**Background**

Builders of small assembly cells need an arm that takes parts and trays from a feeder, turns them and sets them down, two shifts a day. They choose it from a catalogue and bolt it to a machine bed themselves. The product is a fast four-axis SCARA robot arm. It runs from our existing controller, which stands apart.

We build small automation machines and have our own machining shop. Special tooling may cost €80,000 in all, and the fitters work without lifting gear.

**Goals**

- Payload 10 kg with its tool, reach 500 mm, vertical stroke 200 mm.
- Work over a sector 200° wide, from 200 to 500 mm from the column's axis.
- Tool speed of at least 4 m/s in plan and 1.5 m/s vertically.
- Turn a load of 0.1 kg m² through half a turn in 0.5 s.
- Return to a taught point within ±0.03 mm in plan.
- Hold the load when the power is off.
- Bring the end of the bare tool shaft to within 50 mm of the mounting face.
- Bring three 6 mm air lines and at least 16 signal wires to the arm for the user's tool.

**Constraints**

- 600 robots a year, at a works cost of €5,000 each with cables, without the controller.
- Mass up to 35 kg. Height up to 900 mm with all hoses. Base within 200 mm wide and 250 mm deep, without its free cables.
- Four M10 bolts on a 135 mm square hold it to the bed.
- Customers' tools clamp on a round shaft, 18 mm h7.
- The controller gives 200 V and 900 W of motor power in all, and reads resolvers. Its emergency stop is category 1 of IEC 60204-1: it brakes the axes under power, then cuts the supply.
- Dry indoor air, 5 to 40 °C.

The designer's answer:

**What the load asks of each axis**

Payload and reach set the shoulder. 10 kg at 0.5 m is 2.5 kg m²; with arms and drives I estimate 5.1 kg m². The lift carries the payload and less than 2 kg of shaft and carriage, so I take 12 kg or 118 N. The roll speeds up over a quarter turn and brakes over the next, which takes 4π / 0.5² = 50 rad/s². That is 5 N m for the load alone. With the drive's own inertia, an estimated 0.07 kg m² at the shaft, it is 8.5 N m.

**Two equal arms**

The links are 250 mm each. To work at 200 mm from the column, equal links fold by 133°; a 300 and 200 mm pair would need 139°. The elbow is rated to ±142°, so equal links leave more room before its stop.

The elbow's motor stands in the forearm. Moved to the shoulder, its 1.3 kg would save 1.3 × 0.25² = 0.08 kg m², under 2 % of the total, and it would need a belt through the first arm.

**Shoulder and elbow without backlash**

One arcminute of play at the shoulder is 0.15 mm at 500 mm, five times the allowed error. That rules out ordinary planetary gearboxes. Both joints use bought strain wave units at 81:1, with crossed roller bearings built in.

- Shoulder: a 400 W motor gives 1.27 × 81 × 0.7 = 72 N m; the gear is rated at 63 N m, 137 N m peak. Peak torque reaches full speed in 6.46 × 5.1 / 137 = 0.24 s.
- Elbow: a 200 W motor gives 36 N m; the gear is rated at 34 N m, 74 N m peak.

At 5,000 rpm each joint turns at 370°/s. Stretched out, the tool moves at 6.46 × (0.5 + 0.25) = 4.8 m/s.

The shoulder's bearing carries about 105 N m of dead weight, an estimate to be checked against the gear's catalogue. In the first arm's hollow section that is only about 3 MPa, so stiffness and casting set its walls.

**Lift and roll on one shaft**

A hollow 18 mm ball spline shaft slides and turns. A ball screw stands 45 mm behind it, and a milled carriage joins the two. A lead of 20 mm gives 1.67 m/s at 5,000 rpm; 10 mm would give half and miss the target. The 200 W motor pushes 0.64 × 2π × 0.9 / 0.02 = 180 N, 540 N at peak, against 118 N of weight.

The offset puts 540 × 45 = 24 N m on the shaft's head. Two angular contact bearings 40 mm apart take it as 0.6 kN each. Their steel spacers are ground as a pair, so the locknut gives the preload.

Weight back-drives the screw with 118 × 0.02 / 2π = 0.38 N m. The motor's 1.3 N m brake holds three times that.

A belt alone can't give the roll 5 N m from 0.32 N m in this narrow nose. The 100 W motor therefore drives a hollow strain wave gear round the shaft through a 40 to 44 tooth belt, 34:1 in all, for 7 N m and 11 N m at peak. The motors add up to 900 W.

**Cables over the top**

The way through the joints' axes would need hollow gears with a free bore for an 18 mm bundle, and both arm motors set aside on belts. The cost aim speaks against that. Instead a 25 mm conduit arches from a turret on the base to a deck on the forearm and swivels in its glands. It carries the forearm's motor and signal cables, an earth wire, three air tubes and 20 user wires.

The folded forearm can reach the conduit's lower gland. With the shoulder past 80° to either side, the controller keeps the elbow between −110° and +135°.

**Stops that suit a controlled stop**

The drivers brake the arms inside their range, so I sized the hard stops for a slow collision only. At 250 mm/s the stretched arm carries ½ × 5.1 × 0.5² = 0.64 J into a urethane buffer. The steel blocks behind must hold the peak torque, 137 / 0.07 = 2 kN, and stand on hardened dowels.

**Castings, sheet and one mould**

Base, first arm and forearm frame are sand cast in A356 and machined. Three die-casting dies and the cover's mould would not fit €80,000, and the base is hollow with a core inside. First arm and frame have 1.2° of draft outside. The column's walls are 10 mm thick round the shoulder motor, and two rolled sheet covers close its side windows. The cable box narrows toward the back and its cables leave downward, which keeps the base short.

The forearm cover earns the one mould. In 2.8 mm ABS it weighs 2.9 kg/m²; 1 mm steel would weigh 7.9, on the fastest link. It is shaped for a two-plate mould, whose cavity also forms the well over the deck.

Deck, its stand, panels and brackets are laser cut steel, bent where needed. The motor flange, nose ring, spline housing and spacers are turned from C45, where seats must run true or faces bear hard. Carriage, screw support and motor plates are milled from 6061. Motors, gears, screw, spline, bearings, belts and connectors are bought.

**Wiring and assembly**

Three cables from the controller end in eleven sockets on a shelf in the cable box and one earth terminal on the casting. Power, resolver and switch plugs have three shapes, so none enters a socket of another kind. Within one kind, a crossed resolver could make an axis run away, so each axis has its own coding, at both ends. A rib 0.5 mm high on the plug's nose stands 1.8 mm further along for each axis, and only that axis's sockets have a groove there. A round plug could be turned until one rib fits, so the switch plugs have two, at a different angle to each other for each axis. The motors are ordered with sockets to match.

The shoulder drive is built on its flange and lowered into the base; then the first arm goes on. The forearm is built up on the bench without its cover; at about 12 kg it is lifted on by hand and bolted to the first arm. The cover slides down over the conduit's free end, and the base is wired through its rear window. For service, the hose guard comes off with four screws, and two more free the cover. Changing the roll belt means taking the lift drive off, which I accept.

**Check against the brief**

Three changes asked for below are still missing from the model that follows; all three hold up its release.

- Payload, reach, stroke: 500 mm and 200 mm, met; 10 kg within the speed and braking limits below, and subject to the catalogue check of the shoulder's, the elbow's and the roll gear's bearings.
- Sector: met, 240° at full reach and 163 mm at the inner edge. Near the column the arm must change hands to cover both sides.
- Speed in plan: missed with 10 kg at the bottom. There a load centred on the shaft's tip hangs 280 mm below the middle of the spline nut, which is rated at 60 N m, so 214 N is the limit. Full speed makes 520 N, so the controller must hold the stretched arm below 3 m/s, since braking adds to the load, and lower still if the load's centre hangs further down or the lift speeds up or brakes at the same time. With the shaft up and the lift at rest, the nut allows 4.8 m/s for 10 kg centred no more than 20 mm below the tip: braking puts up to 74 / 0.25 = 296 N across the 520 N, and √(520² + 296²) × 0.1 = 60 N m. With the shaft down, those 296 N alone can make 296 × 0.28 = 83 N m at any speed. Until the nut is changed, the drivers must therefore brake below peak torque there, in an emergency stop too; that torque and the longer stopping distance have to be worked out. For 4 m/s at the bottom the nut must bear 520 × (4 / 4.8)² × 0.28 = 101 N m plus the shares of braking and lift. That needs a stronger ball spline, its tip still 18 mm, and a hollow gear, perhaps a wider one, whose bearing carries that moment too.
- Vertical speed: to be tested. The drive gives 1.67 m/s, but the screw is held only at its foot and must run at 5,000 rpm for it; its whirling speed has to be worked out first.
- Half turn: met, 0.44 s at the peak of 11 N m, with pauses between turns for the motor.
- Repeatability: to be tested; I expect ±0.02 mm.
- Holding the load: missed. The brake is strong enough, but it acts through the lift belt, and a broken belt would let the shaft drop. The brake must sit on the ball screw, with a sensor there that closes it when the belt breaks; room for both has to be worked out. Shoulder and elbow have no brakes.
- Shaft's end: met, 32 mm above the mounting face.
- User's lines: met, three tubes and 20 wires. The conduit is 45 % full, above the usual 40 %, so cable life is to be tested; if it falls short, a wider conduit and glands, with a bore of 23.4 mm instead of 22, would bring the fill down to 40 %.
- Mass and base: met at 30 kg, and 164 by 210 mm.
- Height: about 800 mm with the arm folded in front. With the arm swung back, the glands come closer and the conduit stands higher, so this is to be tested.
- Bolts and tool shaft: met, 135 mm square and 18 mm h7.
- Controller: met, 200 V, 900 W and resolvers. Braking from full speed takes about 45° at the shoulder. The buffers won't survive a full-speed crash, so safety rests on the drivers. The stops of both joints must also catch the arm at full speed with its motor still driving, and miss that: at the shoulder it means ½ × 5.1 × 6.46² = 106 J and, over 20°, 137 × 0.35 = 48 J more. Their crush length has to be worked out and may cost some swing, of which the sector spares 20° a side at the shoulder and 9° at the elbow.
- Two shifts at 5 to 40 °C: to be tested, once the life of gears, screw, spline and belts and the motors' heat at 40 °C are calculated.
- Works cost and tooling: not costed; both need a full costing against €5,000 and €80,000 before release. Sand castings, laser cut sheet, stock gear units and a single mould serve them.

design.py (build123d, millimetres) builds the pieces and their assembly, and ends with product, the parts list, where each made piece names the folder of its shop programs. Its other words: bodies: what moves as one, the first standing still; joins: how the copies of a body hold; joints: a tree, each at 0 in the pose drawn; stops: copies that meet at the end of a range; couples: gears, screws, belts and cables; cables: drawn only; order: each copy with the way it comes from, and how far; show: about six seconds of the product at work; stands: false if it is held, hung or bolted down; mounted: what a wall, door or bench holds; yearly: how many are made in a year; spec: the ratings, loads, sizes and flows of such a product; drives: what moves each axis; tools: tool points with their payload. Part 1 of 5:

FILE: design.py
"""Base, first arm, forearm frame and cover keep their heights above the floor. The first arm and the forearm
have their own joint's axis as z and point along x. The deck's pieces have x up the deck and z square to it."""
import functools
import math
from typing import NamedTuple

from build123d import *


LOW = (Align.CENTER, Align.CENTER, Align.MIN)
HIGH = (Align.CENTER, Align.CENTER, Align.MAX)
FLIP = Rot(180, 0, 0)


def polar(radius, degrees, centre=(0, 0)):
    return centre[0] + radius * math.cos(math.radians(degrees)), centre[1] + radius * math.sin(math.radians(degrees))


def bolt_circle(diameter, count, start=0, centre=(0, 0)):
    return [polar(diameter / 2, start + k * 360 / count, centre) for k in range(count)]


def both_sides(corners):
    """A half outline and its mirror image across the first axis."""
    return [*corners, *[(u, -v, *radius) for u, v, *radius in corners[::-1] if v]]


def swapped(corners):
    return [(v, u, *radius) for u, v, *radius in corners]


# ---------------------------------------------------------------- Axes
ARM = 250                      # shoulder to elbow
FOREARM = 250                  # elbow to tool shaft
STROKE, OVERRUN = 200, 1.5     # the working stroke, and the room beyond each of its ends
TRAVEL = STROKE + 2 * OVERRUN
SHOULDER_RANGE, ELBOW_RANGE, ROLL_RANGE = 120, 142, 360
SHOULDER_POSE = 46.5
ELBOW_POSE = -145.5

# ---------------------------------------------------------------- Threads, ISO metric coarse
PITCH = {3: 0.5, 4: 0.7, 5: 0.8, 6: 1.0, 8: 1.25}
CLEARANCE = {3: 3.4, 4: 4.5, 5: 5.5, 6: 6.6, 8: 9}
COUNTERBORE = {3: 6, 4: 8, 5: 9.5, 6: 11}
COUNTERSINK_M3 = 6.72          # ISO 10642
RUN_OUT = 3                    # pitches that a blind hole is drilled past its thread
LEAD_IN = 0.5
EDGE_BREAK = 0.5               # on the edges of base and first arm that a hand meets
WASHER_T = 0.8                 # ISO 7089 M4
DOWEL, DOWEL_L, DOWEL_HOLE = 4, 14, 8
STEEL_PRESS, PLUG_PRESS, RUBBER_PRESS = 0.012, 0.04, 0.2             # oversize of m6 pins and seats, of plugs, and of seals and grommets
CLINCH_HOLE, CLINCH_BODY, CLINCH_SHANK = {4: 5.4}, {4: (7.9, 2)}, 0.9      # self-clinching nuts
PLATE_CORNER = 3
CAP_HEAD = {3: 5.5, 4: 7, 5: 8.5, 6: 10, 8: 13}
SOCKET_KEY = {"ISO4762": {3: 2.5, 4: 3, 5: 4, 6: 5, 8: 6}, "ISO7380": {3: 2, 4: 2.5}, "ISO10642": {3: 2}, "ISO4026": {4: 2, 5: 2.5}}
DRAFT = 1.2                    # on sand castings


# ---------------------------------------------------------------- Bought drives
class Servo(NamedTuple):
    square: float
    length: float              # flange face to the end of the resolver
    flange: float
    pilot: float
    pilot_h: float
    circle: float
    screw: int
    shaft: float
    shaft_l: float
    brake: float               # length of the brake section
    socket: float              # the sockets' face behind the flange face
    key: float                 # the key's middle before the flange face; 0 on a shaft with a flat


class Gear(NamedTuple):
    """A hat-type strain wave unit with its crossed roller bearing; heights from the flexspline's mounting face."""
    outside: float
    circle: float
    race: float
    spline: float              # outside of the circular spline
    spline_circle: float
    teeth_d: float
    screw: int
    flange: float
    ring: float                # top of the outer ring
    spline_z: float
    height: float
    seal_in: float             # bore of the O-ring at the flexspline's face
    seal_out: float            # bore of the O-ring at the output face


SHOULDER_SERVO = Servo(60, 130, 8, 50, 3, 70, 5, 14, 30, 0, 32, 22)  # 400 W
ELBOW_SERVO = Servo(60, 100, 8, 50, 3, 70, 5, 14, 30, 0, 72, 22)     # 200 W
LIFT_SERVO = Servo(60, 138, 8, 50, 3, 70, 5, 14, 30, 38, 60, 16)     # 200 W with brake
ROLL_SERVO = Servo(40, 90, 6, 30, 2.5, 46, 4, 8, 25, 0, 62, 0)       # 100 W
RESOLVER = 26                  # length of a motor's resolver cap
SOCKET_DEPTH, SOCKET_PITCH, SOCKET_PLUG = 9, 11, 10
# Three kinds of plug, of which none enters another's socket: the power plug is too thick, the resolver plug too wide, the switch plug round
POWER_NOSE, RESOLVER_NOSE, SWITCH_NOSE = (6, 8, 6), (4.5, 8.6, 6), (6.4, 6)
POWER_BODY, RESOLVER_BODY, SWITCH_BODY = (8, 10, SOCKET_PLUG), (6.5, 10, SOCKET_PLUG), (7.5, SOCKET_PLUG)
# Within a kind each axis has its own coding: a rib at its own place along the nose, or on the round plug two ribs at their own angle
AXES, SERVOS = ("Shoulder", "Elbow", "Lift", "Roll"), (SHOULDER_SERVO, ELBOW_SERVO, LIFT_SERVO, ROLL_SERVO)
SWITCHED = ("Shoulder", "Elbow", "Roll")                             # the axes with an origin switch
RIB_H, RIB_W, RIB_PLAY, RIB_AT, RIB_ANGLE = 0.5, 1, 0.1, (-2.7, -0.9, 0.9, 2.7), (60, 90, 120, 150)
SNAP_BODY, SNAP_MOUTH, SNAP_TAIL, SNAP_FLANGE, SNAP_BARB, SNAP_PLAY = (9, 10.8), 4, 12, 1.5, 0.5, 0.1      # their sockets, for 2 mm sheet
END_SHIELD, BRAKE_DISC, FLAT = 6, 44, 0.5
SHOULDER_GEAR = Gear(110, 102, 88, 85, 76, 63.5, 4, 3, 24, 30, 40, 90, 66)       # size 25
ELBOW_GEAR = Gear(90, 84, 73, 70, 61.4, 50.8, 3, 2.5, 20, 26, 33.5, 75, 53)      # size 20
ROLL_GEAR = Gear(80, 74, 64, 60, 54, 43.2, 3, 2.5, 14, 16.5, 23, 66, 46)         # size 17, short and hollow
GEAR_SCREWS = 12
HALF_STEP = 180 / GEAR_SCREWS
ARM_RATIO, ROLL_RATIO = 80, 30  # with the flexspline held, the gears turn one more than this to 1
O_CORD, O_GROOVE, O_WIDTH = 1.5, 1.15, 2
MOTOR_PLATE = 12               # from a motor's face to its gear
MOTOR_THREAD = 7.5             # blind: the gear's grease is on the other side
KEY, KEY_L, KEY_SHAFT, KEY_HUB = 5, 12, 3, 2.3                       # DIN 6885 A 5 x 5 x 12
GENERATOR_WEB, GENERATOR_HUB, CUP_WALL, ROLLER, OUTPUT_THREAD = 3, 26, 0.8, 2.2, 10.5
SEAL_D, SEAL_W, SEAL_HOLE = 24, 6, 17                                # shaft seal 14 x 24 x 6
GEAR_ROOM = 2                  # round a gear's outer ring in its pocket
GEAR_PILOT = 4                 # depth of a circular spline's pilot
GEAR_RIM, GEAR_RIM_H = 2, 5    # the rim of the motor flange, which centres the shoulder's gear
CLAMP_RING_T, CLAMP_RING_W = 2, 12                                   # steel, under the heads of a gear's output screws

# ---------------------------------------------------------------- Base
FOOT_HALF, FOOT_CORNER, FOOT_T, FOOT_EDGE = 82, 15, 16, 4
FOOT_FRONT, FOOT_FRONT_CROWN, FOOT_BACK, FOOT_BACK_CROWN = 79, 84, -84, -86
FOOT_PITCH, FOOT_HOLE = 135, 11                                      # for M10 bolts
FOOT_HOLES = [(x * FOOT_PITCH / 2, y * FOOT_PITCH / 2) for x in (-1, 1) for y in (-1, 1)]
FOOT_PAD_R, FOOT_PAD_STEP = 14, 1                                    # the sunk seats of the bolts' washers
FOOT_PAD_Z = FOOT_T - FOOT_PAD_STEP - FOOT_PITCH / 2 * math.tan(math.radians(DRAFT))
FOOT_BORE = 104
COLUMN_R, COLUMN_ROOM_R = 75, 65
RING_R, RING_Z, BASE_TOP, RING_EDGE = 77, 266, 279, 2
COLUMN_CEILING = 257
BOX_BACK, BOX_HALF, BOX_BOTTOM = -119, 35, 88
BOX_ROOT = (55, -50)           # where the cable box leaves the column
BOX_WALL = 8
TURRET_Y, TURRET_TOP, TURRET_CEILING, TURRET_COVE = -101, 313, 300, 3
PANEL_Y, PLINTH_TOP = -64, 18
BACK_WINDOW = (22, BOX_BOTTOM + BOX_WALL, 296)                       # half width, bottom, top
PANEL_WINDOW = (40.5, 24, 80)
SIDE_WINDOW = (-24, 40, 70, 225)                                     # y and z
FLANGE_BORE, FLANGE_SPIGOT = 84, 4
CONDUIT_AT = (-9, -98)
CONDUIT_WAY, CONDUIT_WAY_L = 30, 23
CABLE_AT = (0, -97)
GLAND_THREAD, GLAND_PITCH, GLAND_HOLE = 32, 1.5, 33
STOP_CIRCLE, STOP_PAIR = 140, 14.5
STOP_STATIONS = range(-60, 241, 30)
STOP_HOLES = [polar(STOP_CIRCLE / 2, a + side * math.degrees(math.asin(STOP_PAIR / STOP_CIRCLE))) for a in STOP_STATIONS for side in (-1, 1)]
SHOULDER_RING = bolt_circle(SHOULDER_GEAR.circle, GEAR_SCREWS, HALF_STEP)
SKIN_R, SKIN_T, SKIN_BOTTOM, SKIN_TOP = COLUMN_R + 0.1, 1, 17, 264   # the column's two sheet covers
SKIN_FROM, SKIN_TO = -42, 89.7
SKIN_SCREW_IN, SKIN_SCREW_END = 7, 13                                # degrees from the front edges, mm from the ends
SKIN_SCREWS = [(a, z) for a in (SKIN_FROM + 4, 90 - SKIN_SCREW_IN) for z in (SKIN_BOTTOM + SKIN_SCREW_END, SKIN_TOP - SKIN_SCREW_END)]
PLATE_T = 1.5
BRUSHED = 0.3                  # the round that the brush leaves on the outer edges of the column's covers and the back plate
BACK_SCREWS = [(x, 103 + 68 * k) for x in (-28, 28) for k in range(4)]
EARTH_SCREW = (-27, 94)
# Rebates in the edges of the back window: shelf, harness bracket and earth terminals are screwed to the casting there, under the back plate
REBATE_HALF, REBATE_H, REBATE_DEPTH, REBATE_CORNER, REBATE_SCREW_X = 33, 18, 5, 6, 26.5
REBATE_Y = BOX_BACK + REBATE_DEPTH
EAR_HALF, EAR_H, EAR_CORNER = REBATE_HALF - 1, REBATE_H - 4, 4
SHELF_EAR_Z, BASE_TIE_X, BASE_TIE_Z, EARTH_POINTS = 154, -7, 253, [(-REBATE_SCREW_X, 128), (REBATE_SCREW_X, 215)]
STUD_HOLE = 4
PANEL_HALF, PANEL_Z = 50, (19, 86)
PANEL_SCREWS = [(x, z) for x in (-45.5, 45.5) for z in (25, 76)]
PANEL_SOCKET = (34, 52)        # a plug's hood, 17 thick, passes the corners of the cable gland
PANEL_UNIONS = [(-29, 69), (-29, 52), (-29, 35)]
SPARE_HOLES = [(-76, 239), (-104, 239)]                              # y, z: M4 in the box's right side, for the user's clips
SEAT_H = 31
SEAT_SCREWS = [(21, -113), (0, -72)]
SEAT_GRIP = 23.5               # under the heads of those screws
SHOULDER_SWITCH_Z, SWITCH_SPOT_D, SWITCH_SPOT_Y = 288, 16, -73.5     # in the turret's front wall
SHELF_Z, SHELF_HALF, SHELF_FRONT, SHELF_T = 176, 21, -54, 2
SHELF_COLUMN, SHELF_ROW, SHELF_FIRST = 13.5, 13, -62                 # a column for each kind of plug, a row for each axis
POWER_SOCKETS, RESOLVER_SOCKETS, SWITCH_SOCKETS = ([(x * SHELF_COLUMN, SHELF_FIRST - k * SHELF_ROW) for k in rows]
                                                   for x, rows in ((-1, range(4)), (0, range(4)), (1, (0, 1, 3))))
BREAK_TOP_Y, BREAK_PANEL_Z = (-58, -106), (81, 25)                   # where the chamfers of the box's top and of the panel's seat end
TERMINAL_L, TERMINAL_T = 18, 0.8
BOX_SLOPE = math.atan2(BOX_ROOT[0] - BOX_HALF, BOX_ROOT[1] - BOX_BACK)

# ---------------------------------------------------------------- Stops and sensors
STOP_BACK, STOP_FRONT, STOP_W, STOP_H, STOP_GRIP = 14, 20, 13, 15, 9
STOP_AT = -60                  # the station that the right block stands on
# The striker meets a buffer at STOP_TOUCH and its block 3 degrees on, 2 before the arm would reach the turret. A buffer takes the loaded arm
# at teaching speed, 250 mm/s or 0.65 J, and the dowelled block the drive's peak torque, 2 kN. From any higher speed the drivers brake the arm
# inside its range, also after the stop button or without mains: see the stop circuit, above the cables.
STOP_TOUCH = SHOULDER_RANGE + 1.5
BUFFER_D, BUFFER_H, BUFFER_STUD = 10, 4, 5
ELBOW_STOP_X, ELBOW_STOP_W, ELBOW_STOP_PITCH = 121, 15, 19
# Hardened dowels key the blocks to the castings: one between the screws of each shoulder block at its last station, two under the elbow's
STOP_PIN, STOP_PIN_L, STOP_PIN_SUNK, STOP_PIN_SEAT, STOP_PIN_ROOM = 5, 16, 10, 5.1, 1
ELBOW_STOP_PINS = [(2.5, -16.5), (2.5, 16.5)]
STOP_RADIUS = math.sqrt(STOP_CIRCLE ** 2 - STOP_PAIR ** 2) / 2
BASE_STOP_PINS = [polar(STOP_RADIUS, a) for a in (STOP_AT, 180 - STOP_AT)]
STOP_THREAD = 12.5
STOP_MOUTH = 5.5               # the countersink of the ring's open M5 holes
SWITCH_D, SWITCH_PITCH, SWITCH_L, SWITCH_GAP = 8, 1, 24, 0.8
KEEPER_T, KEEPER_W, KEEPER_FOOT, KEEPER_H, KEEPER_TIP, KEEPER_LEAN, KEEPER_SCREW = 1.5, 16, 12.5, 32, 8, 40, 8

# ---------------------------------------------------------------- First arm
ARM_BOTTOM, ARM_TOP = 287, 357
HUB_R, ARM_HALF, ELBOW_BOSS_R, ARM_BLEND, ARM_EDGE = 62, 46.5, 57.5, 40, 2.5
HUB_BOTTOM, BAND_R, BAND_TOP, BAND_FROM = 282, 60.3, 319, 70          # the turned band round the hub, for the origin dog
NOTCH_R, NOTCH_TOP = 87, 302   # room for the base's stop blocks
SHOULDER_Z = BASE_TOP - FLANGE_SPIGOT + MOTOR_PLATE                  # the gear's mounting face
SHOULDER_OUT = SHOULDER_Z + SHOULDER_GEAR.height
ARM_WEB = 14
CAP_R, CAP_T, CAP_ROOM = 57.5, 3, 90
CAP_SCREWS = bolt_circle(101, 2)
ARM_POCKET = (97, 190, 34, 338)                                      # x from, to, half width, ceiling
ARM_RIB = 8
ELBOW_SCREW_ROOM = 76
PLUG_X, PLUG_D, PLUG_THREAD, PLUG_PITCH, PLUG_FLOOR = 79, 27, 20, 1.5, 322
STRIKER_X, STRIKER_H, STRIKER_SUNK, STRIKER_CORNER, STRIKER_PLAY, STRIKER_SCREW = (62.5, 86), 29, 10, 5, 0.05, 8
DOG_T, DOG_Z, DOG_FROM, DOG_TO, DOG_SCREW_Z = 1, (284, 318), 180, 248, 313
DOG_STATIONS, DOG_SCREWS = range(75, 286, 30), (195, 225)            # M3 round the band, and the two that hold the dog
DOG_RING_R, DOG_RING_LOBE, DOG_RING_BORE, DOG_RING_T, DOG_RING_ARC = 57.5, 62, 95, 3, (35, 110)
DOG_FACE_D, DOG_FACE_Z = 127, ARM_TOP - 1                            # the machined face that the dog ring lies on
BOSS_SPARE_AT, BOSS_SPARE_Z = 80, (317, 351)                         # M3 in both sides of the elbow's boss
HUB_SPARE_AT, HUB_SPARE_Z = 280, 351                                 # M3 in the hub's right side
DOG_RING_SCREWS = bolt_circle(105, 4, 45)

# ---------------------------------------------------------------- Forearm frame
FRAME_BOTTOM, SEAM, FRAME_TOP = 361, 409, 412
FRAME_HALF, FRAME_ELBOW_R, FRAME_BLEND, FRAME_EDGE = 49, 55, 25, 2
TRAY_FLOOR, NOSE_FLOOR, CHANNEL_HALF, ELBOW_ROOM_R, NOSE_ROOM_R, TRAY_CORNER = 377, 386, 27, 46, 36, 3
FRAME_FLOOR, MOTOR_SPOT = 375, 79                                    # the elbow motor's seat in the tray
NOSE_STEP = 200                # where the floor rises over the roll gear
ELBOW_Z = FRAME_FLOOR - MOTOR_PLATE
ELBOW_OUT = ELBOW_Z - ELBOW_GEAR.height
ELBOW_RING = bolt_circle(ELBOW_GEAR.circle, GEAR_SCREWS)
SEAL_RING_D, SEAL_RING_H, SEAL_RING_PRESS = 58, 8.5, 0.08            # between the elbow's motor and gear
SIDE_HOLES, SIDE_HOLE_Z = (174, 194), 396
SWITCH_FLAT_X, SWITCH_FLAT_TOP = -52, 383
BLOCK_L, BLOCK_HALF, BLOCK_Z, BLOCK_SCREW_Y, BLOCK_GRIP = 21, 15, (362, 378), 9.5, 14
ELBOW_SWITCH_X, ELBOW_LEAD_Z, ROLL_LEAD_X, LEAD_HOLE = -62, 401, 178, 8       # a switch's plug passes the lead's hole

# ---------------------------------------------------------------- Roll axis
ROLL_Z = 373                   # the gear's mounting face
ROLL_OUT = ROLL_Z - ROLL_GEAR.height
ROLL_RING = bolt_circle(ROLL_GEAR.circle, GEAR_SCREWS, HALF_STEP, (FOREARM, 0))
SLEEVE_D, SLEEVE_BORE, SLEEVE_TOP, SLEEVE_SHOULDER = 25, 19, 420, 28  # the hollow wave generator
BEARING_6805, BEARING_7902, BEARING_7001 = (25, 37, 7), (15, 28, 7), (12, 28, 8)
BEARING_RACE = {BEARING_6805: 28.8, BEARING_7902: 19.2, BEARING_7001: 17.1}
SLEEVE_BEARING_Z, SLEEVE_LIP, BEARING_PRESS = 374, 30, 0.02           # the upper bearing's seat is N7
# Nothing rubs on the fast sleeve. The gear's grease lies between two bearings with non-contact seals; above them the frame leaves a narrow gap,
# and below, the pipe of a dam stands up inside the sleeve, as high as the gear's teeth
SEAL_GAP, DAM_D, DAM_T, DAM_H, DAM_WALL, DAM_PRESS, DAM_ROOM = 0.3, 32, 3, 18, 1, 0.06, 1
END_FLOAT = 0.2                # of the sleeve between its two bearings
HOUSING_D, HOUSING_BOTTOM, HOUSING_RIM, HOUSING_GRIP, HOUSING_FLAT = 64, 331, 5, 10, 31
SPLINE_NUT_D, SPLINE_FLANGE_D, SPLINE_FLANGE_T, SPLINE_PILOT, SPLINE_CIRCLE, SPLINE_NUT_END = 30, 47, 6, 6, 39, 289
BELT_PITCH, BELT_W, BELT_BACK, BELT_LAND, BELT_TOOTH = 3, 9, 0.8, 0.38, 1.1    # HTD 3M
PULLEY_FLANGE, PULLEY_FACE, PULLEY_L, PULLEY_GROOVE = 1.2, 10.3, 20.2, 1.28
PULLEY_SCREW = 3.75            # set screws, from the hub's end
PULLEY_WASHER_T = 1.2          # under the end screws of the lift's pulleys
MOTOR_TEETH, SLEEVE_TEETH, ROLL_BELT_TEETH, LIFT_BELT_TEETH = 40, 44, 167, 90
ROLL_PULLEY_Z = 388
# The roll motor's plate has four ears outside the deck's stand, where a straight driver reaches their screws with the deck on
ROLL_PLATE_T, ROLL_PLATE_HALF, ROLL_PLATE_WAIST, ROLL_PLATE_BACK, ROLL_EAR = 4, 45, 30, -26, 14
ROLL_SLOTS = [(x, y) for x in (-30, 18) for y in (-40, 40)]
SLOT_TRAVEL = 4                # for tensioning the belts
BELT_SLACK = 8                 # the lift's motor is lowered into its belt so much nearer the screw


def belt_centres(small, large, teeth):
    """Distance between two pulleys' axes for a belt with so many teeth."""
    spare = (teeth - (small + large) / 2) * BELT_PITCH / 4
    return spare + math.sqrt(spare ** 2 - ((large - small) * BELT_PITCH / math.tau) ** 2 / 2)


ROLL_MOTOR_X = FOREARM - belt_centres(MOTOR_TEETH, SLEEVE_TEETH, ROLL_BELT_TEETH)
ROLL_PLATE_HOLES = [(ROLL_MOTOR_X + x, y) for x, y in ROLL_SLOTS]

# ---------------------------------------------------------------- Nose and tool shaft
NOSE_RING_D, NOSE_RING_BORE, NOSE_RING_Z, NOSE_RING_GRIP, NOSE_RING_EDGE = 110, 65, (348, 360.5), 3, 3
NOSE_SPARES = [polar(51, a) for a in (-110, 0)]                      # M4 in the ring's rim; a bright set screw blanks the first
ROLL_SWITCH_D, ROLL_SWITCH_PITCH, ROLL_SWITCH_THREAD, ROLL_SWITCH_L, ROLL_SWITCH_Z = 5, 0.5, 23.5, 30, 353.5
SHAFT_D, SHAFT_BORE, SHAFT_TIP = 18, 9, 233                          # 18 h7 for a clamp-on tool
COLLAR_D, COLLAR_Z, TOOL_GROOVE = 24, (268, 282), (261, 262.5)
COLLAR_SCREW = 5
DIMPLE = 3                     # the collar's set screws stand so deep in the shaft's wall
GROOVE_R = 1.5                 # the spline's two tracks, each for two rows of balls

# ---------------------------------------------------------------- Lift axis
SCREW_X, SCREW_D, SCREW_LEAD, SCREW_END = 205, 15, 20, 10
SCREW_KEY, SCREW_KEY_SHAFT, SCREW_KEY_HUB, PULLEY_DRAW = 3, 1.8, 1.4, 0.4      # DIN 6885 A 3 x 3 x 12; the screw ends so far inside its pulley
LIFT_MOTOR_X = SCREW_X - belt_centres(MOTOR_TEETH, MOTOR_TEETH, LIFT_BELT_TEETH)
LIFT_PLATE_H, LIFT_PLATE_T, LIFT_PLATE_HALF, LIFT_PLATE_L, LIFT_PLATE_FOOT, LIFT_PLATE_LEG = 28, 6, 43, 66, 10, (28.5, 32)
# The pulleys end level with the motor's shaft. The belt, 9 by 2.3, has 11 under their flanges and 6 beside them: it comes off with the screw support in place
LIFT_PULLEY_Z = FRAME_TOP + LIFT_PLATE_H - LIFT_SERVO.shaft_l
LIFT_SLOTS = [(x, y) for x in (-22, 22) for y in (-37.5, 37.5)]
LIFT_PLATE_HOLES = [(LIFT_MOTOR_X + x, y) for x, y in LIFT_SLOTS]
SUPPORT_L, SUPPORT_HALF, SUPPORT_ARCH, SUPPORT_SHOULDER, SUPPORT_TOP, SUPPORT_FOOT = 46, 42, 427, 440, 463, 433
SUPPORT_SCREWS = [(x, y) for x in (-13, 13) for y in (-34, 34)]
SUPPORT_DOWELS = [(0, -34), (0, 34)]
DOWEL_SEAT, DOWEL_TRAVEL = 4.04, 1                                   # the support slips over its dowels: a reamed hole places it, a slot clocks it
RETAINER_D, RETAINER_T, RETAINER_BORE, RETAINER_SPIGOT = 44, 4, 24.5, 1.3
RETAINER_GAP = 0.3             # under its flange, so that its spigot clamps the bearings
RETAINER_SCREWS = bolt_circle(36, 4, 45)
SCREW_SHOULDER = SUPPORT_TOP + RETAINER_GAP - RETAINER_SPIGOT
LOCKNUT_H, LOCKNUT_ROOM = 8, 30
CUSHION_D, CUSHION_H = 34, 10
BALL_NUT_D, BALL_NUT_L, BALL_FLANGE_D, BALL_FLANGE_W, BALL_FLANGE_T = 34, 40, 55, 36, 10
BALL_NUT_SCREWS = [polar(22.5, a) for a in (60, 120, 240, 300)]
BALL_NUT_Z = SUPPORT_TOP + RETAINER_GAP + RETAINER_T + CUSHION_H + TRAVEL
CARRIAGE_Z, CARRIAGE_T, CARRIAGE_LIP, CARRIAGE_NUT_R, CARRIAGE_SHAFT_R = BALL_NUT_Z + BALL_FLANGE_T, 19, 4, 28.5, 23
NUT_FLOAT = 0.3                # round the ball nut in the carriage: its screws are tightened where the spline puts it
# The tool shaft hangs without play in an angular contact pair, back to back and 40 apart. Their spacers are ground to one length, so the locknut
# gives the pair's own preload, 200 N, which lifts off at 570 N. The peak thrust, 540 N at 45 mm from the screw, also loads each with 0.6 kN of its static 2.5
BEARING_SPAN, CARRIAGE_BOSS_R = 40, 19
SHAFT_THREAD_Z = CARRIAGE_Z + CARRIAGE_T + RETAINER_GAP - RETAINER_SPIGOT
JOURNAL_Z = SHAFT_THREAD_Z - BEARING_SPAN - BEARING_7902[2]
SHAFT_TOP = SHAFT_THREAD_Z + LOCKNUT_H + 2
SPACER_L, SPACER_PLAY, INNER_SPACER_D = BEARING_SPAN - BEARING_7902[2], 0.06, 19
END_CAP_T, END_CAP_RECESS, END_CAP_GAP, END_CAP_SCREW = 7, 1, 0.5, 6  # its cushion joins in just after the shaft's, and keeps the nut on the screw
END_CAP_Z = BALL_NUT_Z + BALL_NUT_L + END_CAP_GAP + CUSHION_H
SCREW_TOP = END_CAP_Z + END_CAP_RECESS

# ---------------------------------------------------------------- Forearm cover
COVER_WALL, COVER_PLAY, LIP_LEAD_IN = 2.8, 0.3, 1
PAD_L, PAD_W, PAD_T, PAD_Z = 40, 14, 6, 424                          # foam, squeezed by a third between the screw support and the cover
COVER_ROWS = [(SEAM, FRAME_HALF, FOREARM + FRAME_HALF), (530, 47.4, 296), (650, 45.2, 288), (770, 42.2, 273)]   # height, half width, nose
COVER_BACK_X = -4              # centre of the round back
LEDGE_Z, LEDGE_CORNER, COVER_EDGE = 503, 22, 6.5
TOWER_BACK = (134, 147)        # x at the ledge and at the top
TOWER_TOP, TOWER_PEAK_X, CROWN_ACROSS, CROWN_ALONG = 754, 165, 200, 720
BULGE_FOOT, BULGE_SLOPE = 30, 38                                     # where the elbow's bulge runs out at the seam, and its rise
HOOD_HALF, HOOD_Z, HOOD_SLOPE, HOOD_EDGE, HOOD_DRAFT = 41, 598, 30, 2, 0.7     # the narrower part over the motors
BULGE_BLEND, HOOD_BLEND = 10, 2
# The well's sides are the hood's own wall. It narrows toward the front, where it is drafted from deeper down, so that its rim stays 3 wide
WELL_HALF, WELL_FRONT, WELL_CORNER, WELL_EDGE, WELL_DRAFT, WELL_TAPER = 36.2, 92, 4, 0.8, 0.75, 0.8
WELL_WALL = 2.2                # its floor and front; thin, so that the hood doesn't sink there
COVER_COVE = WELL_WALL / 2     # in the corners where they meet the hood
WINDOW_HALF, WINDOW_NECK = 28, 13

# ---------------------------------------------------------------- Deck and conduit
DECK_ORIGIN, DECK_TILT, DECK_T = (-15.5, 0, 566), 25, 2
DECK = Plane(DECK_ORIGIN, x_dir=(math.cos(math.radians(DECK_TILT)), 0, math.sin(math.radians(DECK_TILT))),
             z_dir=(-math.sin(math.radians(DECK_TILT)), 0, math.cos(math.radians(DECK_TILT))))
DECK_BACK, DECK_FRONT, DECK_HALF = -22, 123, 32.5
DECK_FLANGE, DECK_FLANGE_H = (54, 100), 34
DECK_GLAND_X, DECK_SOCKET_X = 84, 36
DECK_UNIONS = [(0, 0), (15.5, -13), (15.5, 13)]
COVER_SCREWS = [(111, -25), (111, 25)]
STAND_X, STAND_TOP, STAND_FOOT, STAND_FOOT_END = (42, 82), 586, 45.5, 70
STAND_FEET = [(x, y) for y in (-40.5, 40.5) for x in (48, 64)]
STAND_SCREWS = [(52, 578), (72, 578)]                                # x and z
TAB_X, TAB_EDGE, TAB_Z, TAB_SOCKETS = 38, 12, (519, 549), [(20, 541), (20, 527)]      # for the plugs of the elbow's and the roll's switch
WEB_X, WEB_Z, WEB_WINDOW = 85, (424, 568), (15, 486, 542, 10)        # the stand's front, open for the lift motor's leads
EDGE_T, EDGE_LIP = 1.2, 3      # the rubber strip round that window
STAND_STUD, STAND_TIE_Z = (66, 515), 558
BUNDLE_D, WRAP_R, WRAP_L = 18, 11, 24                                # the harness, and the rubber sleeve that it is tied in at each end
WIDE_TIE_W, WIDE_TIE_T, WIDE_TIE_HEAD, TIE_SLOT = 7.6, 1.8, (11, 7), (2.5, 8.5)
GLAND_AF, GLAND_H, GLAND_THREAD_L, GLAND_BORE, CONDUIT_D = 42, 45, 13, 22, 25
GLAND_NUT, GLAND_NECK, GLAND_LOCKNUT, CONDUIT_GRIP = (11, 31), 9, (36, 5), 15      # the deck's gland has the longer neck
UNION_THREAD, UNION_PITCH, UNION_AF, UNION_H, UNION_IN, TUBE = 10, 0.75, 14, 14, 12, 6
TUBE_IN = 10
# 25-way D-sub, DIN 41652, and the standard's cut-out for mounting from the front, which runs on into the screws' slots
DSUB_PITCH, DSUB_SHELL, DSUB_CUT, DSUB_FLANGE, DSUB_BACK, JACK_THREAD = 47, (41.3, 10.7), (44.3, 13), 1, 9, 6
POST_X, POST_Y, POST_TOP, POST_LEG, POST_ARCH = (54, 62), 26, 88, 10, 28
POST_FEET = [(sum(POST_X) / 2, y * (POST_Y - POST_LEG / 2)) for y in (-1, 1)]
WING_T, WING_BOTTOM, WING_END, WING_CHAMFER, WING_ROOT, WING_TIP = 3, 35, -113, 26, -32, 2
WING_FORK, WING_GAP, WING_PRONG, WING_THROAT = -80, 26, 6, 32
WING_SCREWS = [(y, z) for y in (-12, 20) for z in (46, 79)]
WING_SPARE = (-44, 64)
BRACKET_X, BRACKET_W, BRACKET_T, BRACKET_Z, BRACKET_OUT, BRACKET_CHAMFER = 184, 50, 3, (369, 421), 50, 15
CLIP_W, CLIP_H, CLIP_L, CLIP_BORE, CLIP_WEB, CLIP_FOOT = 20, 31, 39, 19, 5, 28

# The conduit's arch from the forearm to the base, bent to 100 mm at least, and the body that each point goes with
CONDUIT_ARCH = [("forearm", (-195, 111, 757)), ("first arm", (-218, 35, 787)), ("first arm", (-212, -52, 775)),
                ("first arm", (-165, -124, 713)), ("first arm", (-96, -146, 613)), ("base", (-56, -133, 538))]
POWER_LEAD, LIFT_LEAD, SIGNAL_LEAD, USER_LEAD, EARTH_LEAD, SIGNAL_TAIL = 3.8, 4.4, 5.2, 5.3, 2.5, 2      # over their jackets
SWITCH_LEAD, ROBOT_CABLE = 3, 8.5
CABLE_RUN = [(-12, -135, 0), (-85, -197, 0), (-165, -212, 0), (-277, -187, 0), (-345, -130, 0), (-355, -35, 0), (-378, 10, 0),
             (-412, 130, 0), (-440, 210, 0), (-440, 305, 0), (-375, 350, 0), (-295, 312, 0), (-272, 220, 0), (-325, 165, 4),
             (-400, 185, 12), (-455, 290, 12), (-440, 410, 2), (-330, 465, 0), (-215, 425, 0), (-180, 310, 0), (-232, 185, 0),
             (-335, 130, 8), (-440, 165, 22), (-490, 290, 8), (-490, 440, 0), (-455, 535, 0), (-400, 580, 0)]
CABLE_PITCH, CABLE_Z = ROBOT_CABLE + 0.2, ROBOT_CABLE / 2 + 1.2
TIE_W, TIE_T, TIE_HEAD, TIED_AT = 3.6, 1, (6, 4.5), (1, 3, 5)        # the points of the run where they are tied
CABLE_WAYS = bolt_circle(11.2, 3, -120)                              # in the cable gland's insert
# Nose and body of the plug on each robot cable: power; shoulder's and elbow's signals; lift's and roll's signals
CONTROLLER_PLUG_T = 16
CONTROLLER_ENDS = [((43, 10, 10), (46, CONTROLLER_PLUG_T, 22)), ((33, 8, 8), (41, CONTROLLER_PLUG_T, 40)), ((28, 9, 8), (36, CONTROLLER_PLUG_T, 40))]


# ================================================================ Sketches and features that many pieces use
def outline(corners, plane=Plane.XY):
    """A face through corners (u, v), or (u, v, radius) where they are rounded."""
    if sum(a[0] * b[1] - a[1] * b[0] for a, b in zip(corners, [*corners[1:], corners[0]])) < 0:
        corners = corners[::-1]
    with BuildSketch(plane) as sketch:
        Polygon(*[corner[:2] for corner in corners], align=None)
        for u, v, *radius in corners:
            if radius and radius[0]:
                fillet(sketch.vertices().sort_by_distance((u, v, 0))[0], radius[0])
    return sketch.sketch


def oblong(u0, u1, v0, v1, radius=0, plane=Plane.XY):
    return outline([(u0, v0, radius), (u1, v0, radius), (u1, v1, radius), (u0, v1, radius)], plane)


def stadium(x0, x1, half, z):
    """A level outline with round ends about x0 and x1."""
    with BuildSketch(Plane.XY.offset(z)) as sketch:
        with Locations(((x0 + x1) / 2, 0)):
            SlotCenterToCenter(x1 - x0, 2 * half)
    return sketch.sketch


def folded(points, thickness, plane):
    """The edge of a bent sheet along its middle line, with an inside radius of one thickness."""
    ways = [(Vector(*b) - Vector(*a)).normalized() for a, b in zip(points, points[1:])]
    left, right = [], []
    for k, point in enumerate(points):
        before, after = ways[max(k - 1, 0)], ways[min(k, len(ways) - 1)]
        out = Vector(-before.Y - after.Y, before.X + after.X) / (1 + before.dot(after)) * thickness / 2
        turn = before.cross(after).Z
        left.append((point[0] + out.X, point[1] + out.Y, thickness * (1 if turn > 0 else 2) if turn else 0))
        right.append((point[0] - out.X, point[1] - out.Y, thickness * (2 if turn > 0 else 1) if turn else 0))
    return outline(left + right[::-1], plane)


def section(corners):
    """Half the section of a round piece: (radius, height)."""
    return outline(corners, Plane.XZ)


def level(z):
    return Plane.XY.offset(z)


def across(y):
    """The plane at y whose axes are x and z; it faces -y."""
    return Plane.XZ.offset(-y)


def facing(point, way):
    """A place at a point, with z along the way that a screw comes from."""
    return Plane(point, z_dir=way).location


def down(points, z):
    """Places on a face that looks up."""
    return [Pos(x, y, z) for x, y in points]


def up(points, z):
    """Places on a face that looks down."""
    return [Pos(x, y, z) * FLIP for x, y in points]


def radial(radius, degrees, z):
    return facing((*polar(radius, degrees), z), (*polar(1, degrees), 0))


def rod(diameter, z0, z1, mode=Mode.ADD):
    with Locations((0, 0, z0)):
        Cylinder(diameter / 2, z1 - z0, align=LOW, mode=mode)


def drilled(places, diameter, depth, proud=0.0):
    """proud: how far a curved or slanted face may stand above the place."""
    with Locations(*places):
        rod(diameter, -depth, proud, Mode.SUBTRACT)


def tapped(places, size, depth, proud=0.0, pitch=None):
    pitch = pitch or PITCH[size]
    drilled(places, size, depth, proud)
    drilled(places, size - pitch, depth + RUN_OUT * pitch)


def bored(places, diameter, depth):
    """A seat with its lead-in."""
    drilled(places, diameter, depth)
    with Locations(*places):
        Cone(diameter / 2, diameter / 2 + LEAD_IN, LEAD_IN, align=HIGH, mode=Mode.SUBTRACT)


def broken(edges, face):
    """Chamfers straight edges (start, end) of the face with that normal; seen on this face, the metal lies to their right."""
    for start, end in edges:
        plane = Plane(end, x_dir=face, z_dir=Vector(start) - Vector(end))
        extrude(outline([(1, 1), (1, -1 - EDGE_BREAK), (-1 - EDGE_BREAK, 1)], plane), amount=math.dist(start, end), mode=Mode.SUBTRACT)


def counterbored(places, size, length, grip):
    drilled(places, CLEARANCE[size], length)
    drilled(places, COUNTERBORE[size], length - grip)


def hexagon(flats, z0, z1, mode=Mode.ADD):
    with BuildSketch(level(z0)) as sketch:
        RegularPolygon(flats / 2, 6, major_radius=False, rotation=30)
    extrude(sketch.sketch, amount=z1 - z0, mode=mode)


def rise(length, degrees=DRAFT):
    return length * math.tan(math.radians(degrees))


def at_height(shape, z):
    """The edges of a shape that lie level at z."""
    return ShapeList(e for e in shape.edges() if abs(e.bounding_box().min.Z - z) < 1e-3 and abs(e.bounding_box().max.Z - z) < 1e-3)


# ================================================================ Base
def box_half(y, inset=0.0):
    """Half the width of the cable box at y."""
    return BOX_HALF + (y - BOX_BACK) * math.tan(BOX_SLOPE) - inset / math.cos(BOX_SLOPE)


def box_plan(back, z, inset=0.0, corner=0):
    front = BOX_ROOT[1] + 2 * inset
    return outline(swapped(both_sides([(back, box_half(back, inset), corner), (front, box_half(front, inset))])), level(z))


def turret_plan(z, back=BOX_BACK, inset=0.0):
    """The D-shaped turret that carries the conduit."""
    with BuildSketch(level(z)) as plan:
        with BuildLine():
            half = BOX_HALF - inset
            Polyline((-half, TURRET_Y), (-half, back), (half, back), (half, TURRET_Y))
            ThreePointArc((half, TURRET_Y), (0, TURRET_Y + half), (-half, TURRET_Y))
        make_face()
    return plan.sketch


def foot_plan(z):
    return outline(swapped(both_sides([(FOOT_BACK_CROWN, 0), (FOOT_BACK, FOOT_HALF, FOOT_CORNER), (FOOT_FRONT, FOOT_HALF, FOOT_CORNER), (FOOT_FRONT_CROWN, 0)])),
                   level(z))


def plinth_plan(z):
    back = PANEL_Y - 2
    return outline(swapped(both_sides([(back - rise(box_half(back)), 0), (back, box_half(back)), BOX_ROOT[::-1]])), level(z))


@functools.cache
def base_skin():
    """Foot, column, cable box and turret; the mould parts at x = 0."""
    with BuildPart() as foot:
        extrude(foot_plan(0), amount=FOOT_T + 0.2)
        fillet(at_height(foot, FOOT_T + 0.2), FOOT_EDGE)
        roof = swapped(both_sides([(-1, FOOT_HALF + 1), (FOOT_T - rise(FOOT_HALF + 1), FOOT_HALF + 1), (FOOT_T, 0)]))
        extrude(outline(roof, Plane.XZ), amount=2 * FOOT_HALF, both=True, mode=Mode.INTERSECT)
        for x, y in FOOT_HOLES:
            side, r = math.copysign(1, x), FOOT_PAD_R
            floor = Plane((x, y, FOOT_PAD_Z), x_dir=(side, 0, -rise(1)), z_dir=(side * rise(1), 0, 1))
            extrude(outline(both_sides([(-r, r - 1, r - 2), (2 * r, r + 3)]), floor), amount=2 * FOOT_PAD_STEP, mode=Mode.SUBTRACT)
    with BuildPart() as turret:
        extrude(oblong(-COLUMN_R, COLUMN_R, BOX_BACK - 2 * TURRET_COVE, 0, plane=level(BASE_TOP)), amount=-1)
        extrude(turret_plan(BASE_TOP, BOX_BACK - 2 * TURRET_COVE), amount=TURRET_TOP - BASE_TOP)
        fillet([e for e in at_height(turret, BASE_TOP) if abs(e.center().X) < BOX_HALF + 1 and BOX_BACK < e.center().Y < -1], TURRET_COVE)
        extrude(box_plan(BOX_BACK, BASE_TOP), amount=TURRET_TOP - BASE_TOP, mode=Mode.INTERSECT)
    with BuildPart() as skin:
        revolve(section([(0, 1), (COLUMN_R, 1), (COLUMN_R, RING_Z - 1.5), (RING_R, RING_Z), (RING_R, BASE_TOP, RING_EDGE), (0, BASE_TOP)]), Axis.Z)
        extrude(box_plan(BOX_BACK, 1), amount=BASE_TOP - 1)
        extrude(oblong(-FOOT_HALF, FOOT_HALF, BOX_BACK - 1, PANEL_Y), amount=BOX_BOTTOM, mode=Mode.SUBTRACT)
        extrude(plinth_plan(1), amount=PLINTH_TOP - 1)
        add([turret.part, foot.part])
    return skin.part


@functools.cache
def base_room():
    """What the core leaves hollow, with its windows; they run out through the machining stock"""
    floor, lining = BOX_BOTTOM + BOX_WALL, BOX_BACK + BOX_WALL + 3
    with BuildPart() as room:
        revolve(section([(0, -BOX_WALL), (FOOT_BORE / 2, -BOX_WALL), (FOOT_BORE / 2, FOOT_T, 3), (COLUMN_ROOM_R, FOOT_T, 5),
                         (COLUMN_ROOM_R, COLUMN_CEILING, 6), (0, COLUMN_CEILING)]), Axis.Z)
        extrude(oblong(-FOOT_HALF, FOOT_HALF, BOX_BACK, PANEL_Y + BOX_WALL + 2), amount=floor, mode=Mode.SUBTRACT)
        extrude(box_plan(lining, floor, BOX_WALL, 4), amount=COLUMN_CEILING - floor)
        extrude(turret_plan(COLUMN_CEILING - 1, lining, BOX_WALL), amount=TURRET_CEILING - COLUMN_CEILING + 1)
        half, bottom, top = BACK_WINDOW
        extrude(outline(swapped(both_sides([(bottom, half), (top, half, 6)])), across(lining + 2)), amount=2 * BOX_WALL + 5)
        half, bottom, top = PANEL_WINDOW
        extrude(oblong(-half, half, bottom, top, 6, across(PANEL_Y + 3 * BOX_WALL)), amount=4 * BOX_WALL)
        extrude(oblong(*SIDE_WINDOW, 15, Plane.YZ), amount=COLUMN_R + 1, both=True)
        with Locations(CABLE_AT):
            rod(GLAND_HOLE, BOX_BOTTOM - BOX_WALL, floor + 1)
    return room.part


SKIN_PLACES = [radial(COLUMN_R, 90 + side * (90 - a), z) for side in (-1, 1) for a, z in SKIN_SCREWS]
BACK_PLACES = [facing((x, BOX_BACK, z), (0, -1, 0)) for x, z in [*BACK_SCREWS, EARTH_SCREW]]
PANEL_PLACES = [facing((x, PANEL_Y, z), (0, -1, 0)) for x, z in PANEL_SCREWS]
SPARE_PLACES = [facing((box_half(y), y, z), (math.cos(BOX_SLOPE), -math.sin(BOX_SLOPE), 0)) for y, z in SPARE_HOLES]
SHELF_PLACES, TIE_PLACES = ([facing((side * REBATE_SCREW_X, REBATE_Y, z), (0, -1, 0)) for side in (-1, 1)] for z in (SHELF_EAR_Z, BASE_TIE_Z))
EARTH_PLACES = [facing((x, REBATE_Y, z), (0, -1, 0)) for x, z in EARTH_POINTS]
SWITCH_SPOT = facing((0, SWITCH_SPOT_Y, SHOULDER_SWITCH_Z), (0, -1, 0))


def rebates():
    """Two across the window, and one in each edge for an earth terminal."""
    spans = [(-REBATE_HALF, REBATE_HALF, z) for z in (SHELF_EAR_Z, BASE_TIE_Z)] + [(0, math.copysign(REBATE_HALF, x), z) for x, z in EARTH_POINTS]
    return [oblong(x0, x1, z - REBATE_H / 2, z + REBATE_H / 2, REBATE_CORNER, across(REBATE_Y)) for x0, x1, z in spans]


def box_edges(*ends):
    """An edge in the cable box's right side from one (y, z) to another, and its twin in the left side, which runs the other way."""
    return [[(side * box_half(y), y, z) for y, z in ends[::side]] for side in (1, -1)]


BOX_TOP_EDGES = box_edges(*[(y, BASE_TOP) for y in BREAK_TOP_Y])
BOX_UNDER_EDGES = box_edges((BOX_BACK, BOX_BOTTOM), (PANEL_Y - 1, BOX_BOTTOM))
BOX_BACK_EDGES = box_edges((BOX_BACK, TURRET_TOP), (BOX_BACK, BOX_BOTTOM))
BOX_SILL = [BOX_BACK_EDGES[0][1], BOX_BACK_EDGES[1][0]]
PANEL_EDGES = box_edges(*[(PANEL_Y, z) for z in BREAK_PANEL_Z])

def make_base():
    with BuildPart() as base:
        add(base_skin())
        add(base_room(), mode=Mode.SUBTRACT)
        chamfer(at_height(base, 0) + at_height(base, TURRET_TOP), EDGE_BREAK)
        broken(BOX_TOP_EDGES, (0, 0, 1))
        broken(BOX_UNDER_EDGES, (0, 0, -1))
        broken([*BOX_BACK_EDGES, BOX_SILL, *PANEL_EDGES], (0, -1, 0))
        drilled(down(FOOT_HOLES, FOOT_T), FOOT_HOLE, FOOT_T)
        chamfer(base.edges(Select.LAST).filter_by(GeomType.ELLIPSE), EDGE_BREAK)
        bored([Pos(0, 0, BASE_TOP)], FLANGE_BORE, BASE_TOP - COLUMN_CEILING)
        drilled(down([CONDUIT_AT], TURRET_TOP), CONDUIT_WAY, CONDUIT_WAY_L)
        tapped(down(SHOULDER_RING, BASE_TOP), SHOULDER_GEAR.screw, 14.5)
        tapped(down(STOP_HOLES, BASE_TOP), 5, STOP_THREAD)
        with Locations(*down(STOP_HOLES, BASE_TOP)):
            Cone(0, STOP_MOUTH / 2, STOP_MOUTH / 2, align=HIGH, mode=Mode.SUBTRACT)
        drilled(down(BASE_STOP_PINS, BASE_TOP), STOP_PIN, STOP_PIN_SUNK + STOP_PIN_ROOM)
        tapped(down(SEAT_SCREWS, TURRET_TOP), 4, 8)
        tapped(BACK_PLACES, 4, 8)
        for rebate in rebates():
            extrude(rebate, amount=REBATE_DEPTH, mode=Mode.SUBTRACT)
        tapped(SHELF_PLACES + TIE_PLACES + EARTH_PLACES, 4, 8.5)
        tapped(PANEL_PLACES, 4, 8)
        tapped(SKIN_PLACES, 4, 6.5)
        tapped(SPARE_PLACES, 4, 4.5)
        drilled([SWITCH_SPOT], SWITCH_SPOT_D, 0, 3)
        drilled([SWITCH_SPOT], SWITCH_D, BOX_WALL)                   # M8 x 1
    return base.part


def make_column_cover():
    """One of two alike; the other is turned end for end."""
    with BuildPart() as cover:
        blank = oblong(SKIN_R, SKIN_R + SKIN_T, SKIN_BOTTOM, SKIN_TOP, plane=Plane.XZ.rotated((0, 0, SKIN_FROM)))
        revolve(blank, Axis.Z, SKIN_TO - SKIN_FROM)
        fillet(cover.faces().sort_by(SortBy.AREA)[-1].edges(), BRUSHED)
        drilled([radial(SKIN_R + SKIN_T, a, z) for a, z in SKIN_SCREWS], CLEARANCE[4], 2 * SKIN_T)
    return cover.part


def make_back_plate():
    """A plain lid that nothing hangs on. It lies flat: y is the height above the floor, z points out of the cable box."""
    with BuildPart() as plate:
        extrude(oblong(-BOX_HALF, BOX_HALF, BOX_BOTTOM, TURRET_TOP - 0.5, 1.5), amount=PLATE_T)
        fillet(at_height(plate, PLATE_T), BRUSHED)
        drilled(down([*BACK_SCREWS, EARTH_SCREW], PLATE_T), CLEARANCE[4], PLATE_T)
    return plate.part


def socket_screws(x, y):
    return [(x, y - DSUB_PITCH / 2), (x, y + DSUB_PITCH / 2)]


def service_holes(socket, unions, top, thickness):
    """The cut-outs for a D-sub socket and three air unions."""
    with BuildSketch(level(top), mode=Mode.PRIVATE) as cut_out:
        with Locations(socket):
            RectangleRounded(DSUB_CUT[1], DSUB_CUT[0], 1)
            SlotCenterToCenter(DSUB_PITCH, CLEARANCE[3], rotation=90)
    extrude(cut_out.sketch, amount=-thickness, mode=Mode.SUBTRACT)
    drilled(down(unions, top), UNION_THREAD + 0.4, thickness)


def make_service_panel():
    """Lies flat, like the back plate."""
    with BuildPart() as panel:
        extrude(oblong(-PANEL_HALF, PANEL_HALF, *PANEL_Z, 2), amount=PLATE_T)
        drilled(down(PANEL_SCREWS, PLATE_T), CLEARANCE[4], PLATE_T)
        service_holes(PANEL_SOCKET, PANEL_UNIONS, PLATE_T, PLATE_T)
    return panel.part


def ears(z):
    """A strip that lies in a rebate across the back window."""
    return oblong(-EAR_HALF, EAR_HALF, z - EAR_H / 2, z + EAR_H / 2, EAR_CORNER, across(REBATE_Y))


def snap_holes(places, thickness):
    with Locations(*places):
        Box(SNAP_BODY[0] + 2 * SNAP_PLAY, SNAP_BODY[1] + 2 * SNAP_PLAY, thickness, align=HIGH, mode=Mode.SUBTRACT)


def make_connector_shelf():
    """Stays in the cable box, and holds the robot cables' sockets; every plug is reached from above, through the window"""
    with BuildPart() as shelf:
        y, z = REBATE_Y - SHELF_T / 2, SHELF_Z - SHELF_T / 2
        extrude(folded([(y, SHELF_EAR_Z), (y, z), (SHELF_FRONT, z)], SHELF_T, Plane.YZ), amount=SHELF_HALF, both=True)
        extrude(ears(SHELF_EAR_Z), amount=SHELF_T)
        drilled([place * Pos(0, 0, SHELF_T) for place in SHELF_PLACES], CLEARANCE[4], SHELF_T)
        snap_holes(down(POWER_SOCKETS + RESOLVER_SOCKETS + SWITCH_SOCKETS, SHELF_Z), SHELF_T)
    return shelf.part


def make_harness_bracket():
    """The harness is tied to it, under the turret's roof"""
    with BuildPart() as bracket:
        extrude(ears(BASE_TIE_Z), amount=SHELF_T)
        drilled([place * Pos(0, 0, SHELF_T) for place in TIE_PLACES], CLEARANCE[4], SHELF_T)
        with BuildSketch(across(REBATE_Y)):
            with Locations(*[(BASE_TIE_X + side * (WRAP_R + WIDE_TIE_T / 2), BASE_TIE_Z) for side in (-1, 1)]):
                Rectangle(*TIE_SLOT)
        extrude(amount=SHELF_T, mode=Mode.SUBTRACT)
    return bracket.part


KEEPER_X = GLAND_AF / 2 + 0.3  # the keeper's upright stands beside a flat of the gland's nut
SEAT_KEEPER = (CONDUIT_AT[0] + KEEPER_X + KEEPER_SCREW, CONDUIT_AT[1])


def make_gland_seat():
    with BuildPart() as seat:
        extrude(turret_plan(0, BOX_BACK - PLATE_T), amount=SEAT_H)
        chamfer(at_height(seat, SEAT_H), LEAD_IN)
        drilled([Pos(*CONDUIT_AT, SEAT_H)], GLAND_THREAD - GLAND_PITCH, SEAT_H)
        drilled([Pos(*CONDUIT_AT, SEAT_H)], GLAND_THREAD, GLAND_THREAD_L + 3)    # M32 x 1.5
        counterbored(down(SEAT_SCREWS, SEAT_H), 4, SEAT_H, SEAT_GRIP)
        tapped(down([SEAT_KEEPER], SEAT_H), 3, 7)
    return seat.part


def make_gland_keeper():
    """Lies on a flat of the gland's nut, so that the conduit can't wind it loose."""
    with BuildPart() as keeper:
        x, z = KEEPER_T / 2, KEEPER_T / 2
        line = [(KEEPER_FOOT, z), (x, z), (x, KEEPER_H), polar(KEEPER_TIP, 90 + KEEPER_LEAN, (x, KEEPER_H))]
        extrude(folded(line, KEEPER_T, Plane.XZ), amount=KEEPER_W / 2, both=True)
        drilled([Pos(KEEPER_SCREW, 0, KEEPER_T)], CLEARANCE[3], KEEPER_T)
    return keeper.part


SHOULDER_MOTOR_SCREWS = bolt_circle(SHOULDER_SERVO.circle, 4, 45)


def flange_section():
    c, top, floor = LEAD_IN, MOTOR_PLATE + GEAR_RIM_H, MOTOR_PLATE - SEAL_RING_H
    pilot, spigot, seat, ring = SHOULDER_SERVO.pilot / 2, FLANGE_BORE / 2 - 0.01, SHOULDER_GEAR.outside / 2, SEAL_RING_D / 2
    return [(pilot, c), (pilot + c, 0), (spigot - c, 0), (spigot, c), (spigot, FLANGE_SPIGOT), (seat + GEAR_RIM, FLANGE_SPIGOT), (seat + GEAR_RIM, top),
            (seat + c, top), (seat, top - c), (seat, MOTOR_PLATE), (ring + c, MOTOR_PLATE), (ring, MOTOR_PLATE - c), (ring, floor), (pilot, floor)]


def make_motor_flange():
    """Centres the shoulder's gear on its motor, by two H7 seats that are bored from one side, and both in the base; z = 0 is the motor's face"""
    with BuildPart() as flange:
        revolve(section(flange_section()), Axis.Z)
        drilled(down(SHOULDER_RING, MOTOR_PLATE), CLEARANCE[SHOULDER_GEAR.screw], MOTOR_PLATE - FLANGE_SPIGOT)
        tapped(up(SHOULDER_MOTOR_SCREWS, 0), SHOULDER_SERVO.screw, MOTOR_THREAD)
    return flange.part


STOP_SCREWS = [(-STOP_PAIR / 2, 0), (STOP_PAIR / 2, 0)]
STOP_BUFFER = facing((STOP_FRONT, 0, STOP_H / 2), (1, 0, 0))


def stop_plan():
    return oblong(-STOP_BACK, STOP_FRONT, -STOP_W / 2, STOP_W / 2, 1)


def pin_seats(points):
    """Blind holes in a block's underside, a slip fit on its dowels"""
    drilled(up(points, 0), STOP_PIN_SEAT, STOP_PIN_L - STOP_PIN_SUNK + STOP_PIN_ROOM / 2)


def make_shoulder_stop():
    with BuildPart() as stop:
        extrude(stop_plan(), amount=STOP_H)
        chamfer(at_height(stop, STOP_H), LEAD_IN)
        counterbored(down(STOP_SCREWS, STOP_H), 5, STOP_H, STOP_GRIP)
        pin_seats([(0, 0)])
        tapped([STOP_BUFFER], 3, BUFFER_STUD + 0.5)
    return stop.part


# ================================================================ First arm
def arm_plan(z):
    """The first arm's outline at a height, with its draft."""
    less = rise(z - ARM_BOTTOM)
    with BuildSketch(level(z)) as plan:
        Circle(HUB_R - less)
        with Locations((ARM, 0)):
            Circle(ELBOW_BOSS_R - less)
        with Locations((ARM / 2, 0)):
            Rectangle(ARM, 2 * (ARM_HALF - less))
        fillet([v for v in plan.vertices() if abs(abs(v.Y) - ARM_HALF + less) < 1e-3], ARM_BLEND + less)
    return plan.sketch


@functools.cache
def arm_skin():
    """The casting before it is machined: it parts at its underside."""
    with BuildPart() as skin:
        extrude(arm_plan(ARM_BOTTOM), amount=ARM_TOP - ARM_BOTTOM, taper=DRAFT)
        fillet(at_height(skin, ARM_TOP), ARM_EDGE)
    return skin.part


def arm_mouths():
    x0, x1, half, _ = ARM_POCKET
    return [oblong(x0, x1, side * ARM_RIB / 2, side * half, 9, level(ARM_BOTTOM)) for side in (-1, 1)]


def arm_room():
    """Two hollows from below, beside a rib"""
    ceiling = ARM_POCKET[-1]
    with BuildPart() as room:
        for mouth in arm_mouths():
            extrude(mouth, amount=ceiling - ARM_BOTTOM, taper=2)
        fillet(at_height(room, ceiling), 4)
    return room.part


def band_cutter():
    """What is milled away round the hub: the notch over the stop blocks, and the band for the origin dog."""
    with BuildPart() as cutter:
        revolve(oblong(BAND_R, NOTCH_R, HUB_BOTTOM - 1, NOTCH_TOP, plane=Plane.XZ), Axis.Z)
        with BuildSketch(level(NOTCH_TOP)):
            with BuildLine():
                CenterArc((0, 0), BAND_R + 10, BAND_FROM, 360 - 2 * BAND_FROM)
            trace(line_width=20)
            with Locations(polar(BAND_R + 10, BAND_FROM), polar(BAND_R + 10, -BAND_FROM)):
                Circle(10)
        extrude(amount=BAND_TOP - NOTCH_TOP)
    return cutter.part


SHOULDER_OUT_SCREWS = bolt_circle(SHOULDER_GEAR.spline_circle, GEAR_SCREWS)
ELBOW_OUT_SCREWS = bolt_circle(ELBOW_GEAR.spline_circle, GEAR_SCREWS, HALF_STEP, (ARM, 0))
ELBOW_STOP_SCREWS = [(ELBOW_STOP_X, -ELBOW_STOP_PITCH / 2), (ELBOW_STOP_X, ELBOW_STOP_PITCH / 2)]
ARM_STOP_PINS = [(ELBOW_STOP_X + x, y) for x, y in ELBOW_STOP_PINS]
ARM_DOG_SCREWS = [(ARM + x, y) for x, y in DOG_RING_SCREWS]
DOG_PLACES = [radial(BAND_R, a, DOG_SCREW_Z) for a in DOG_STATIONS]
BOSS_PLACES = [*[Pos(ARM, 0) * radial(ELBOW_BOSS_R - rise(z - ARM_BOTTOM), side * BOSS_SPARE_AT, z) for side in (-1, 1) for z in BOSS_SPARE_Z],
               radial(HUB_R - rise(HUB_SPARE_Z - ARM_BOTTOM), HUB_SPARE_AT, HUB_SPARE_Z)]
STRIKER_SEAT = NOTCH_TOP + STRIKER_SUNK
# Each pocket: diameter, floor, and whether it centres a gear
HUB_BELOW = [(SHOULDER_GEAR.outside + GEAR_ROOM, SHOULDER_OUT - GEAR_PILOT - 1.5, False), (SHOULDER_GEAR.spline, SHOULDER_OUT, True)]
HUB_RELIEF = (SHOULDER_GEAR.outside + 2 * GEAR_RIM + 1.5, SHOULDER_Z + GEAR_RIM_H + 1.5, False)
HUB_ABOVE = [(CAP_ROOM, SHOULDER_OUT + ARM_WEB, False)]
